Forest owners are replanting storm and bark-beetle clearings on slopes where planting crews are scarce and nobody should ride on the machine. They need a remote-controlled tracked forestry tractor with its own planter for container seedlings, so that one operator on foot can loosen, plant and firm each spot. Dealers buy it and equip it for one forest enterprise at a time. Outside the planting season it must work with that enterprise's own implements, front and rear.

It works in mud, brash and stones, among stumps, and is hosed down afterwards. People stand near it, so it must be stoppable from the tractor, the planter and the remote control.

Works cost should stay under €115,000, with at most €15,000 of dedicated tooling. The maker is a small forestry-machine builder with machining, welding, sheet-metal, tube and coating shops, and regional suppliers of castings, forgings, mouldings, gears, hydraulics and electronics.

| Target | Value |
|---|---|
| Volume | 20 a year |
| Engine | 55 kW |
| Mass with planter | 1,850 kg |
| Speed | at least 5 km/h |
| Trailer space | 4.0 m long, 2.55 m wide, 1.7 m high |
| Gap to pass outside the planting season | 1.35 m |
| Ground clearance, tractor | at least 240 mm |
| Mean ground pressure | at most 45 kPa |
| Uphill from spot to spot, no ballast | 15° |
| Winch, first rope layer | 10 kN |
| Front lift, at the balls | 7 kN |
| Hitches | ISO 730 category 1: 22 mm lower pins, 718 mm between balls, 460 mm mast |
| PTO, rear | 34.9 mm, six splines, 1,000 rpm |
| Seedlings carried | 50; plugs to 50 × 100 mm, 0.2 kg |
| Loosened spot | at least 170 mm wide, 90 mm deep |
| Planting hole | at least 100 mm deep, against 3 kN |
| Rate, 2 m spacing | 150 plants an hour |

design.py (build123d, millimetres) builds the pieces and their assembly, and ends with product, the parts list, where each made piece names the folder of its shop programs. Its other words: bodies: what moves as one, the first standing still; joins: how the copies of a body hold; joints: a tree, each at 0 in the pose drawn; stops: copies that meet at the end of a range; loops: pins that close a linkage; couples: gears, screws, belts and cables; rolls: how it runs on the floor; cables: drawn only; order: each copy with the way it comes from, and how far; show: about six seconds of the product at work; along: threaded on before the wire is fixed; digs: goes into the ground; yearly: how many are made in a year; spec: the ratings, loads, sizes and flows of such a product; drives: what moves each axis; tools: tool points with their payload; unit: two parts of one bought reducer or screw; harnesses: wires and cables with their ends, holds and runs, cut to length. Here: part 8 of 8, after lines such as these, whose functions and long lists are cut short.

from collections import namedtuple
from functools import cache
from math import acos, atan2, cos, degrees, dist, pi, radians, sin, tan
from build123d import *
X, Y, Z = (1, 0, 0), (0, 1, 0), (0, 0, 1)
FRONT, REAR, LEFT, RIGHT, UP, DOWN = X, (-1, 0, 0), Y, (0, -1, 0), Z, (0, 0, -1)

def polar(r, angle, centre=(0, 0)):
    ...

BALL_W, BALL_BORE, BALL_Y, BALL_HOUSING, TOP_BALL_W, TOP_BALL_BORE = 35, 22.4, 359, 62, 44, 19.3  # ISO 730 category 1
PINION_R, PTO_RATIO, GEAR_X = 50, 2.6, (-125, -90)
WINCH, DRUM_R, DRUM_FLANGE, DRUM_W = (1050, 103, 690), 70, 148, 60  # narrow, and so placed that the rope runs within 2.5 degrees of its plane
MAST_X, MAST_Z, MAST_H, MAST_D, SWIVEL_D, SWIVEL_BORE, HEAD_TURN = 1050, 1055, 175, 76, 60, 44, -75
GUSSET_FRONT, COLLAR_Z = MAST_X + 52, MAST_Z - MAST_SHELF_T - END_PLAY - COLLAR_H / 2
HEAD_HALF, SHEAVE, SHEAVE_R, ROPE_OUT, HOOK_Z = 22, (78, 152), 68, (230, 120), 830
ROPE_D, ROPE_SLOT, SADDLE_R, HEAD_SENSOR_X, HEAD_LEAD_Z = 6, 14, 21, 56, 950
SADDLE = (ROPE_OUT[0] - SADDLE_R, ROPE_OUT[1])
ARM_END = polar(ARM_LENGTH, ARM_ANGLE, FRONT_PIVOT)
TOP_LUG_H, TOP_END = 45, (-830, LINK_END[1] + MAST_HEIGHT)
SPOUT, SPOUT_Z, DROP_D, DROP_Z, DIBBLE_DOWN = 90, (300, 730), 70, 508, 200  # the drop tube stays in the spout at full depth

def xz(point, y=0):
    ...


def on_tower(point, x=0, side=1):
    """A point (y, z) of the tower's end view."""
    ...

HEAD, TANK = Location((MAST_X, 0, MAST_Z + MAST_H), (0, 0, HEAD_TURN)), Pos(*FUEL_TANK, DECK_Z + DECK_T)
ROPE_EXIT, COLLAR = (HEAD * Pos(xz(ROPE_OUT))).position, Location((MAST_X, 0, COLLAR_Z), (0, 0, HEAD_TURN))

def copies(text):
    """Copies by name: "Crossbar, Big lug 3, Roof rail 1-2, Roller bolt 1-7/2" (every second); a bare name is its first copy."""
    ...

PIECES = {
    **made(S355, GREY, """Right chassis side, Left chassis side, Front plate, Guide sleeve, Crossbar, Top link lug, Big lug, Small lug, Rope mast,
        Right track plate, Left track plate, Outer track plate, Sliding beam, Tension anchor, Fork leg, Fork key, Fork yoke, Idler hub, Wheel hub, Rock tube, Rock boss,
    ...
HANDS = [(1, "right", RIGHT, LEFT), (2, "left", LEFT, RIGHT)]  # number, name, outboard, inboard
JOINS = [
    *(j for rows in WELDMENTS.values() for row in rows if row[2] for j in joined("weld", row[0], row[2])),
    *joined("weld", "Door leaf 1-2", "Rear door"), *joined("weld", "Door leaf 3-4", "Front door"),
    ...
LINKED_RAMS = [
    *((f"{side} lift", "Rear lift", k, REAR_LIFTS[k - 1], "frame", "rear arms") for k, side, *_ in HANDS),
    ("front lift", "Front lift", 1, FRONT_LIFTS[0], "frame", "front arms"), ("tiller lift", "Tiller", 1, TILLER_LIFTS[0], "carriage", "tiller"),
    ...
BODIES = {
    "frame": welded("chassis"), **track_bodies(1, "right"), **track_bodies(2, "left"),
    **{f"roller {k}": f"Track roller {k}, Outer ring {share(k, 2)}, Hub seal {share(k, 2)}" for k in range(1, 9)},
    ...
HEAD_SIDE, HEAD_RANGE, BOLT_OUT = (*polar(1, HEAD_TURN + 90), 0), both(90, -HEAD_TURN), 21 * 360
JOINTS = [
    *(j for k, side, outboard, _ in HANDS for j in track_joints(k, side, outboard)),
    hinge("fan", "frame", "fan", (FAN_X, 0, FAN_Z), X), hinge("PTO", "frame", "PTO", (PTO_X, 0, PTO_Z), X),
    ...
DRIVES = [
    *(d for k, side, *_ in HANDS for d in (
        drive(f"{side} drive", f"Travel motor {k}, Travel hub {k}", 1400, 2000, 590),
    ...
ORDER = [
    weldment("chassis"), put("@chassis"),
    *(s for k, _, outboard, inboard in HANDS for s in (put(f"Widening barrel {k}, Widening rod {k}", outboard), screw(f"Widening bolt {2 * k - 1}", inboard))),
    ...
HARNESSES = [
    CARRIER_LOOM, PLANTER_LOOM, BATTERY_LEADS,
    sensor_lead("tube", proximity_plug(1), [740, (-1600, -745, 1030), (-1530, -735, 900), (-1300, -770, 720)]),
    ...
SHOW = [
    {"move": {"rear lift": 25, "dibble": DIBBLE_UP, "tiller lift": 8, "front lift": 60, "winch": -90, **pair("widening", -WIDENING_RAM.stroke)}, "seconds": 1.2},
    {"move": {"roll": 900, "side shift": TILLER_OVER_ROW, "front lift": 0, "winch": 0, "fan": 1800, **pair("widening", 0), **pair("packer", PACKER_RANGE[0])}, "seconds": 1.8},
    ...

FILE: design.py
# Limits of use. The winch is a traction aid, and the controller sets its pull by the pressure limit of its valve section. It allows 3 kN,
# unless the mast's sensor sees the rope head point ahead and the planter answers on the bus with its own code: then 7 kN on the level, and the full pull
# from 25 degrees uphill, as its tilt sensor reads. With the planter raised, slopes over 15 degrees, and stony ones near 15, need front ballast or the rope;
# a front implement over 400 kg needs rear ballast. With the planter on and neither ballast nor rope, the controller halts a climb
# safely short of the angle at which a tilt test finds that the tractor rears.
product = {
    "name": "Radio-controlled tracked forestry crawler with seedling planter",
    "yearly": 20,
    "pieces": PIECES,
    "bodies": {name: copies(text) for name, text in BODIES.items()},
    "joins": JOINS,
    "joints": JOINTS,
    "stops": [{"joint": "rope head", "at": end, "between": ["Collar screw-1", "Swivel stop-1"]} for end in HEAD_RANGE],
    "loops": [{"between": ["top link", "headstock"], "at": xz(TOP_END), "axis": Y},
              *({"between": [f"{name} rod", moved], "at": strut.tip, "axis": strut.axis} for name, _, _, strut, _, moved in LINKED_RAMS)],
    "couples": [
        *({"follows": f"{side} idler", "drive": f"{side} drive", "between": [f"Idler-{k}", f"Track sprocket-{k}"], "belt": f"Rubber track-{k}"} for k, side, *_ in HANDS),
        *({"follows": f"corner {k}", "drive": "carousel", "between": [f"Corner sprocket-{k}", "Drive sprocket-1"], "belt": "Chain-1"} for k in (1, 2, 3)),
        {"follows": "crankshaft", "drive": "PTO", "ratio": -PTO_RATIO, "between": ["Input shaft-1", "PTO shaft-1"], "unit": True},  # with the clutch closed
        {"follows": "rope", "drive": "winch", "ratio": radians(DRUM_R + 3), "drum": "Winch drum-1"},
    ],
    "drives": DRIVES,
    "tools": [{"on": "Spout-1", "at": on_tower((0, SPOUT_Z[0])), "payload_kg": 0.5},
              {"on": "Front arm-1", "at": xz(ARM_END, -BALL_Y), "payload_kg": 715}],  # 7 kN, which the two arms share
    # One rope runs from the drum over the sheave to the hook; it is listed in two lengths
    "cables": [{"d": ROPE_D, "finish": "steel", "through": [
        ["frame", (WINCH[0], WINCH[1] - DRUM_R - 3, WINCH[2]), UP], ["frame", (MAST_X, 0, COLLAR_Z - 40), UP], ["rope head", (MAST_X, 0, MAST_Z + MAST_H + 20), UP],
        ["rope head", (HEAD * Pos(SHEAVE[0], 0, SHEAVE[1] + SHEAVE_R - 9)).position, (*polar(1, HEAD_TURN), 0)],
        ["rope head", (HEAD * Pos(xz(polar(SADDLE_R, 60, SADDLE)))).position, (*polar(0.87, HEAD_TURN), -0.5)], ["rope head", ROPE_EXIT, DOWN]]},
        {"d": ROPE_D, "finish": "steel", "through": [["rope head", ROPE_EXIT, DOWN], ["hook", (ROPE_EXIT.X, ROPE_EXIT.Y, HOOK_Z), DOWN]]}],
    "harnesses": HARNESSES,
    "order": ORDER,
    "digs": copies("Tine 1-6, Tine bolt 1-12, Tine nut 1-12, Rotor flange, Rotor disc 1-2, Dibble jaw 1-2, Jaw lever 1-2, Right packer, Left packer"),
    "rolls": {"along": X, "wheels": [[f"{side} drive", f"Track sprocket-{k}"] for k, side, *_ in HANDS]},  # it runs on the tracks that they drive
    "show": SHOW,
    "spec": {"grams": 1850000,
             "volts": 12, "loads": [{"on": "Winch drum-1", "newtons": 10000, "way": UP, "at": WINCH},
                                    {"on": "Sheave hub-1", "newtons": 10000, "way": (*polar(1, HEAD_TURN), 0), "at": (HEAD * Pos(xz(SHEAVE))).position},
                                    {"on": "Spout-1", "newtons": 3000, "way": UP, "at": on_tower((0, SPOUT_Z[0]))}]},
}
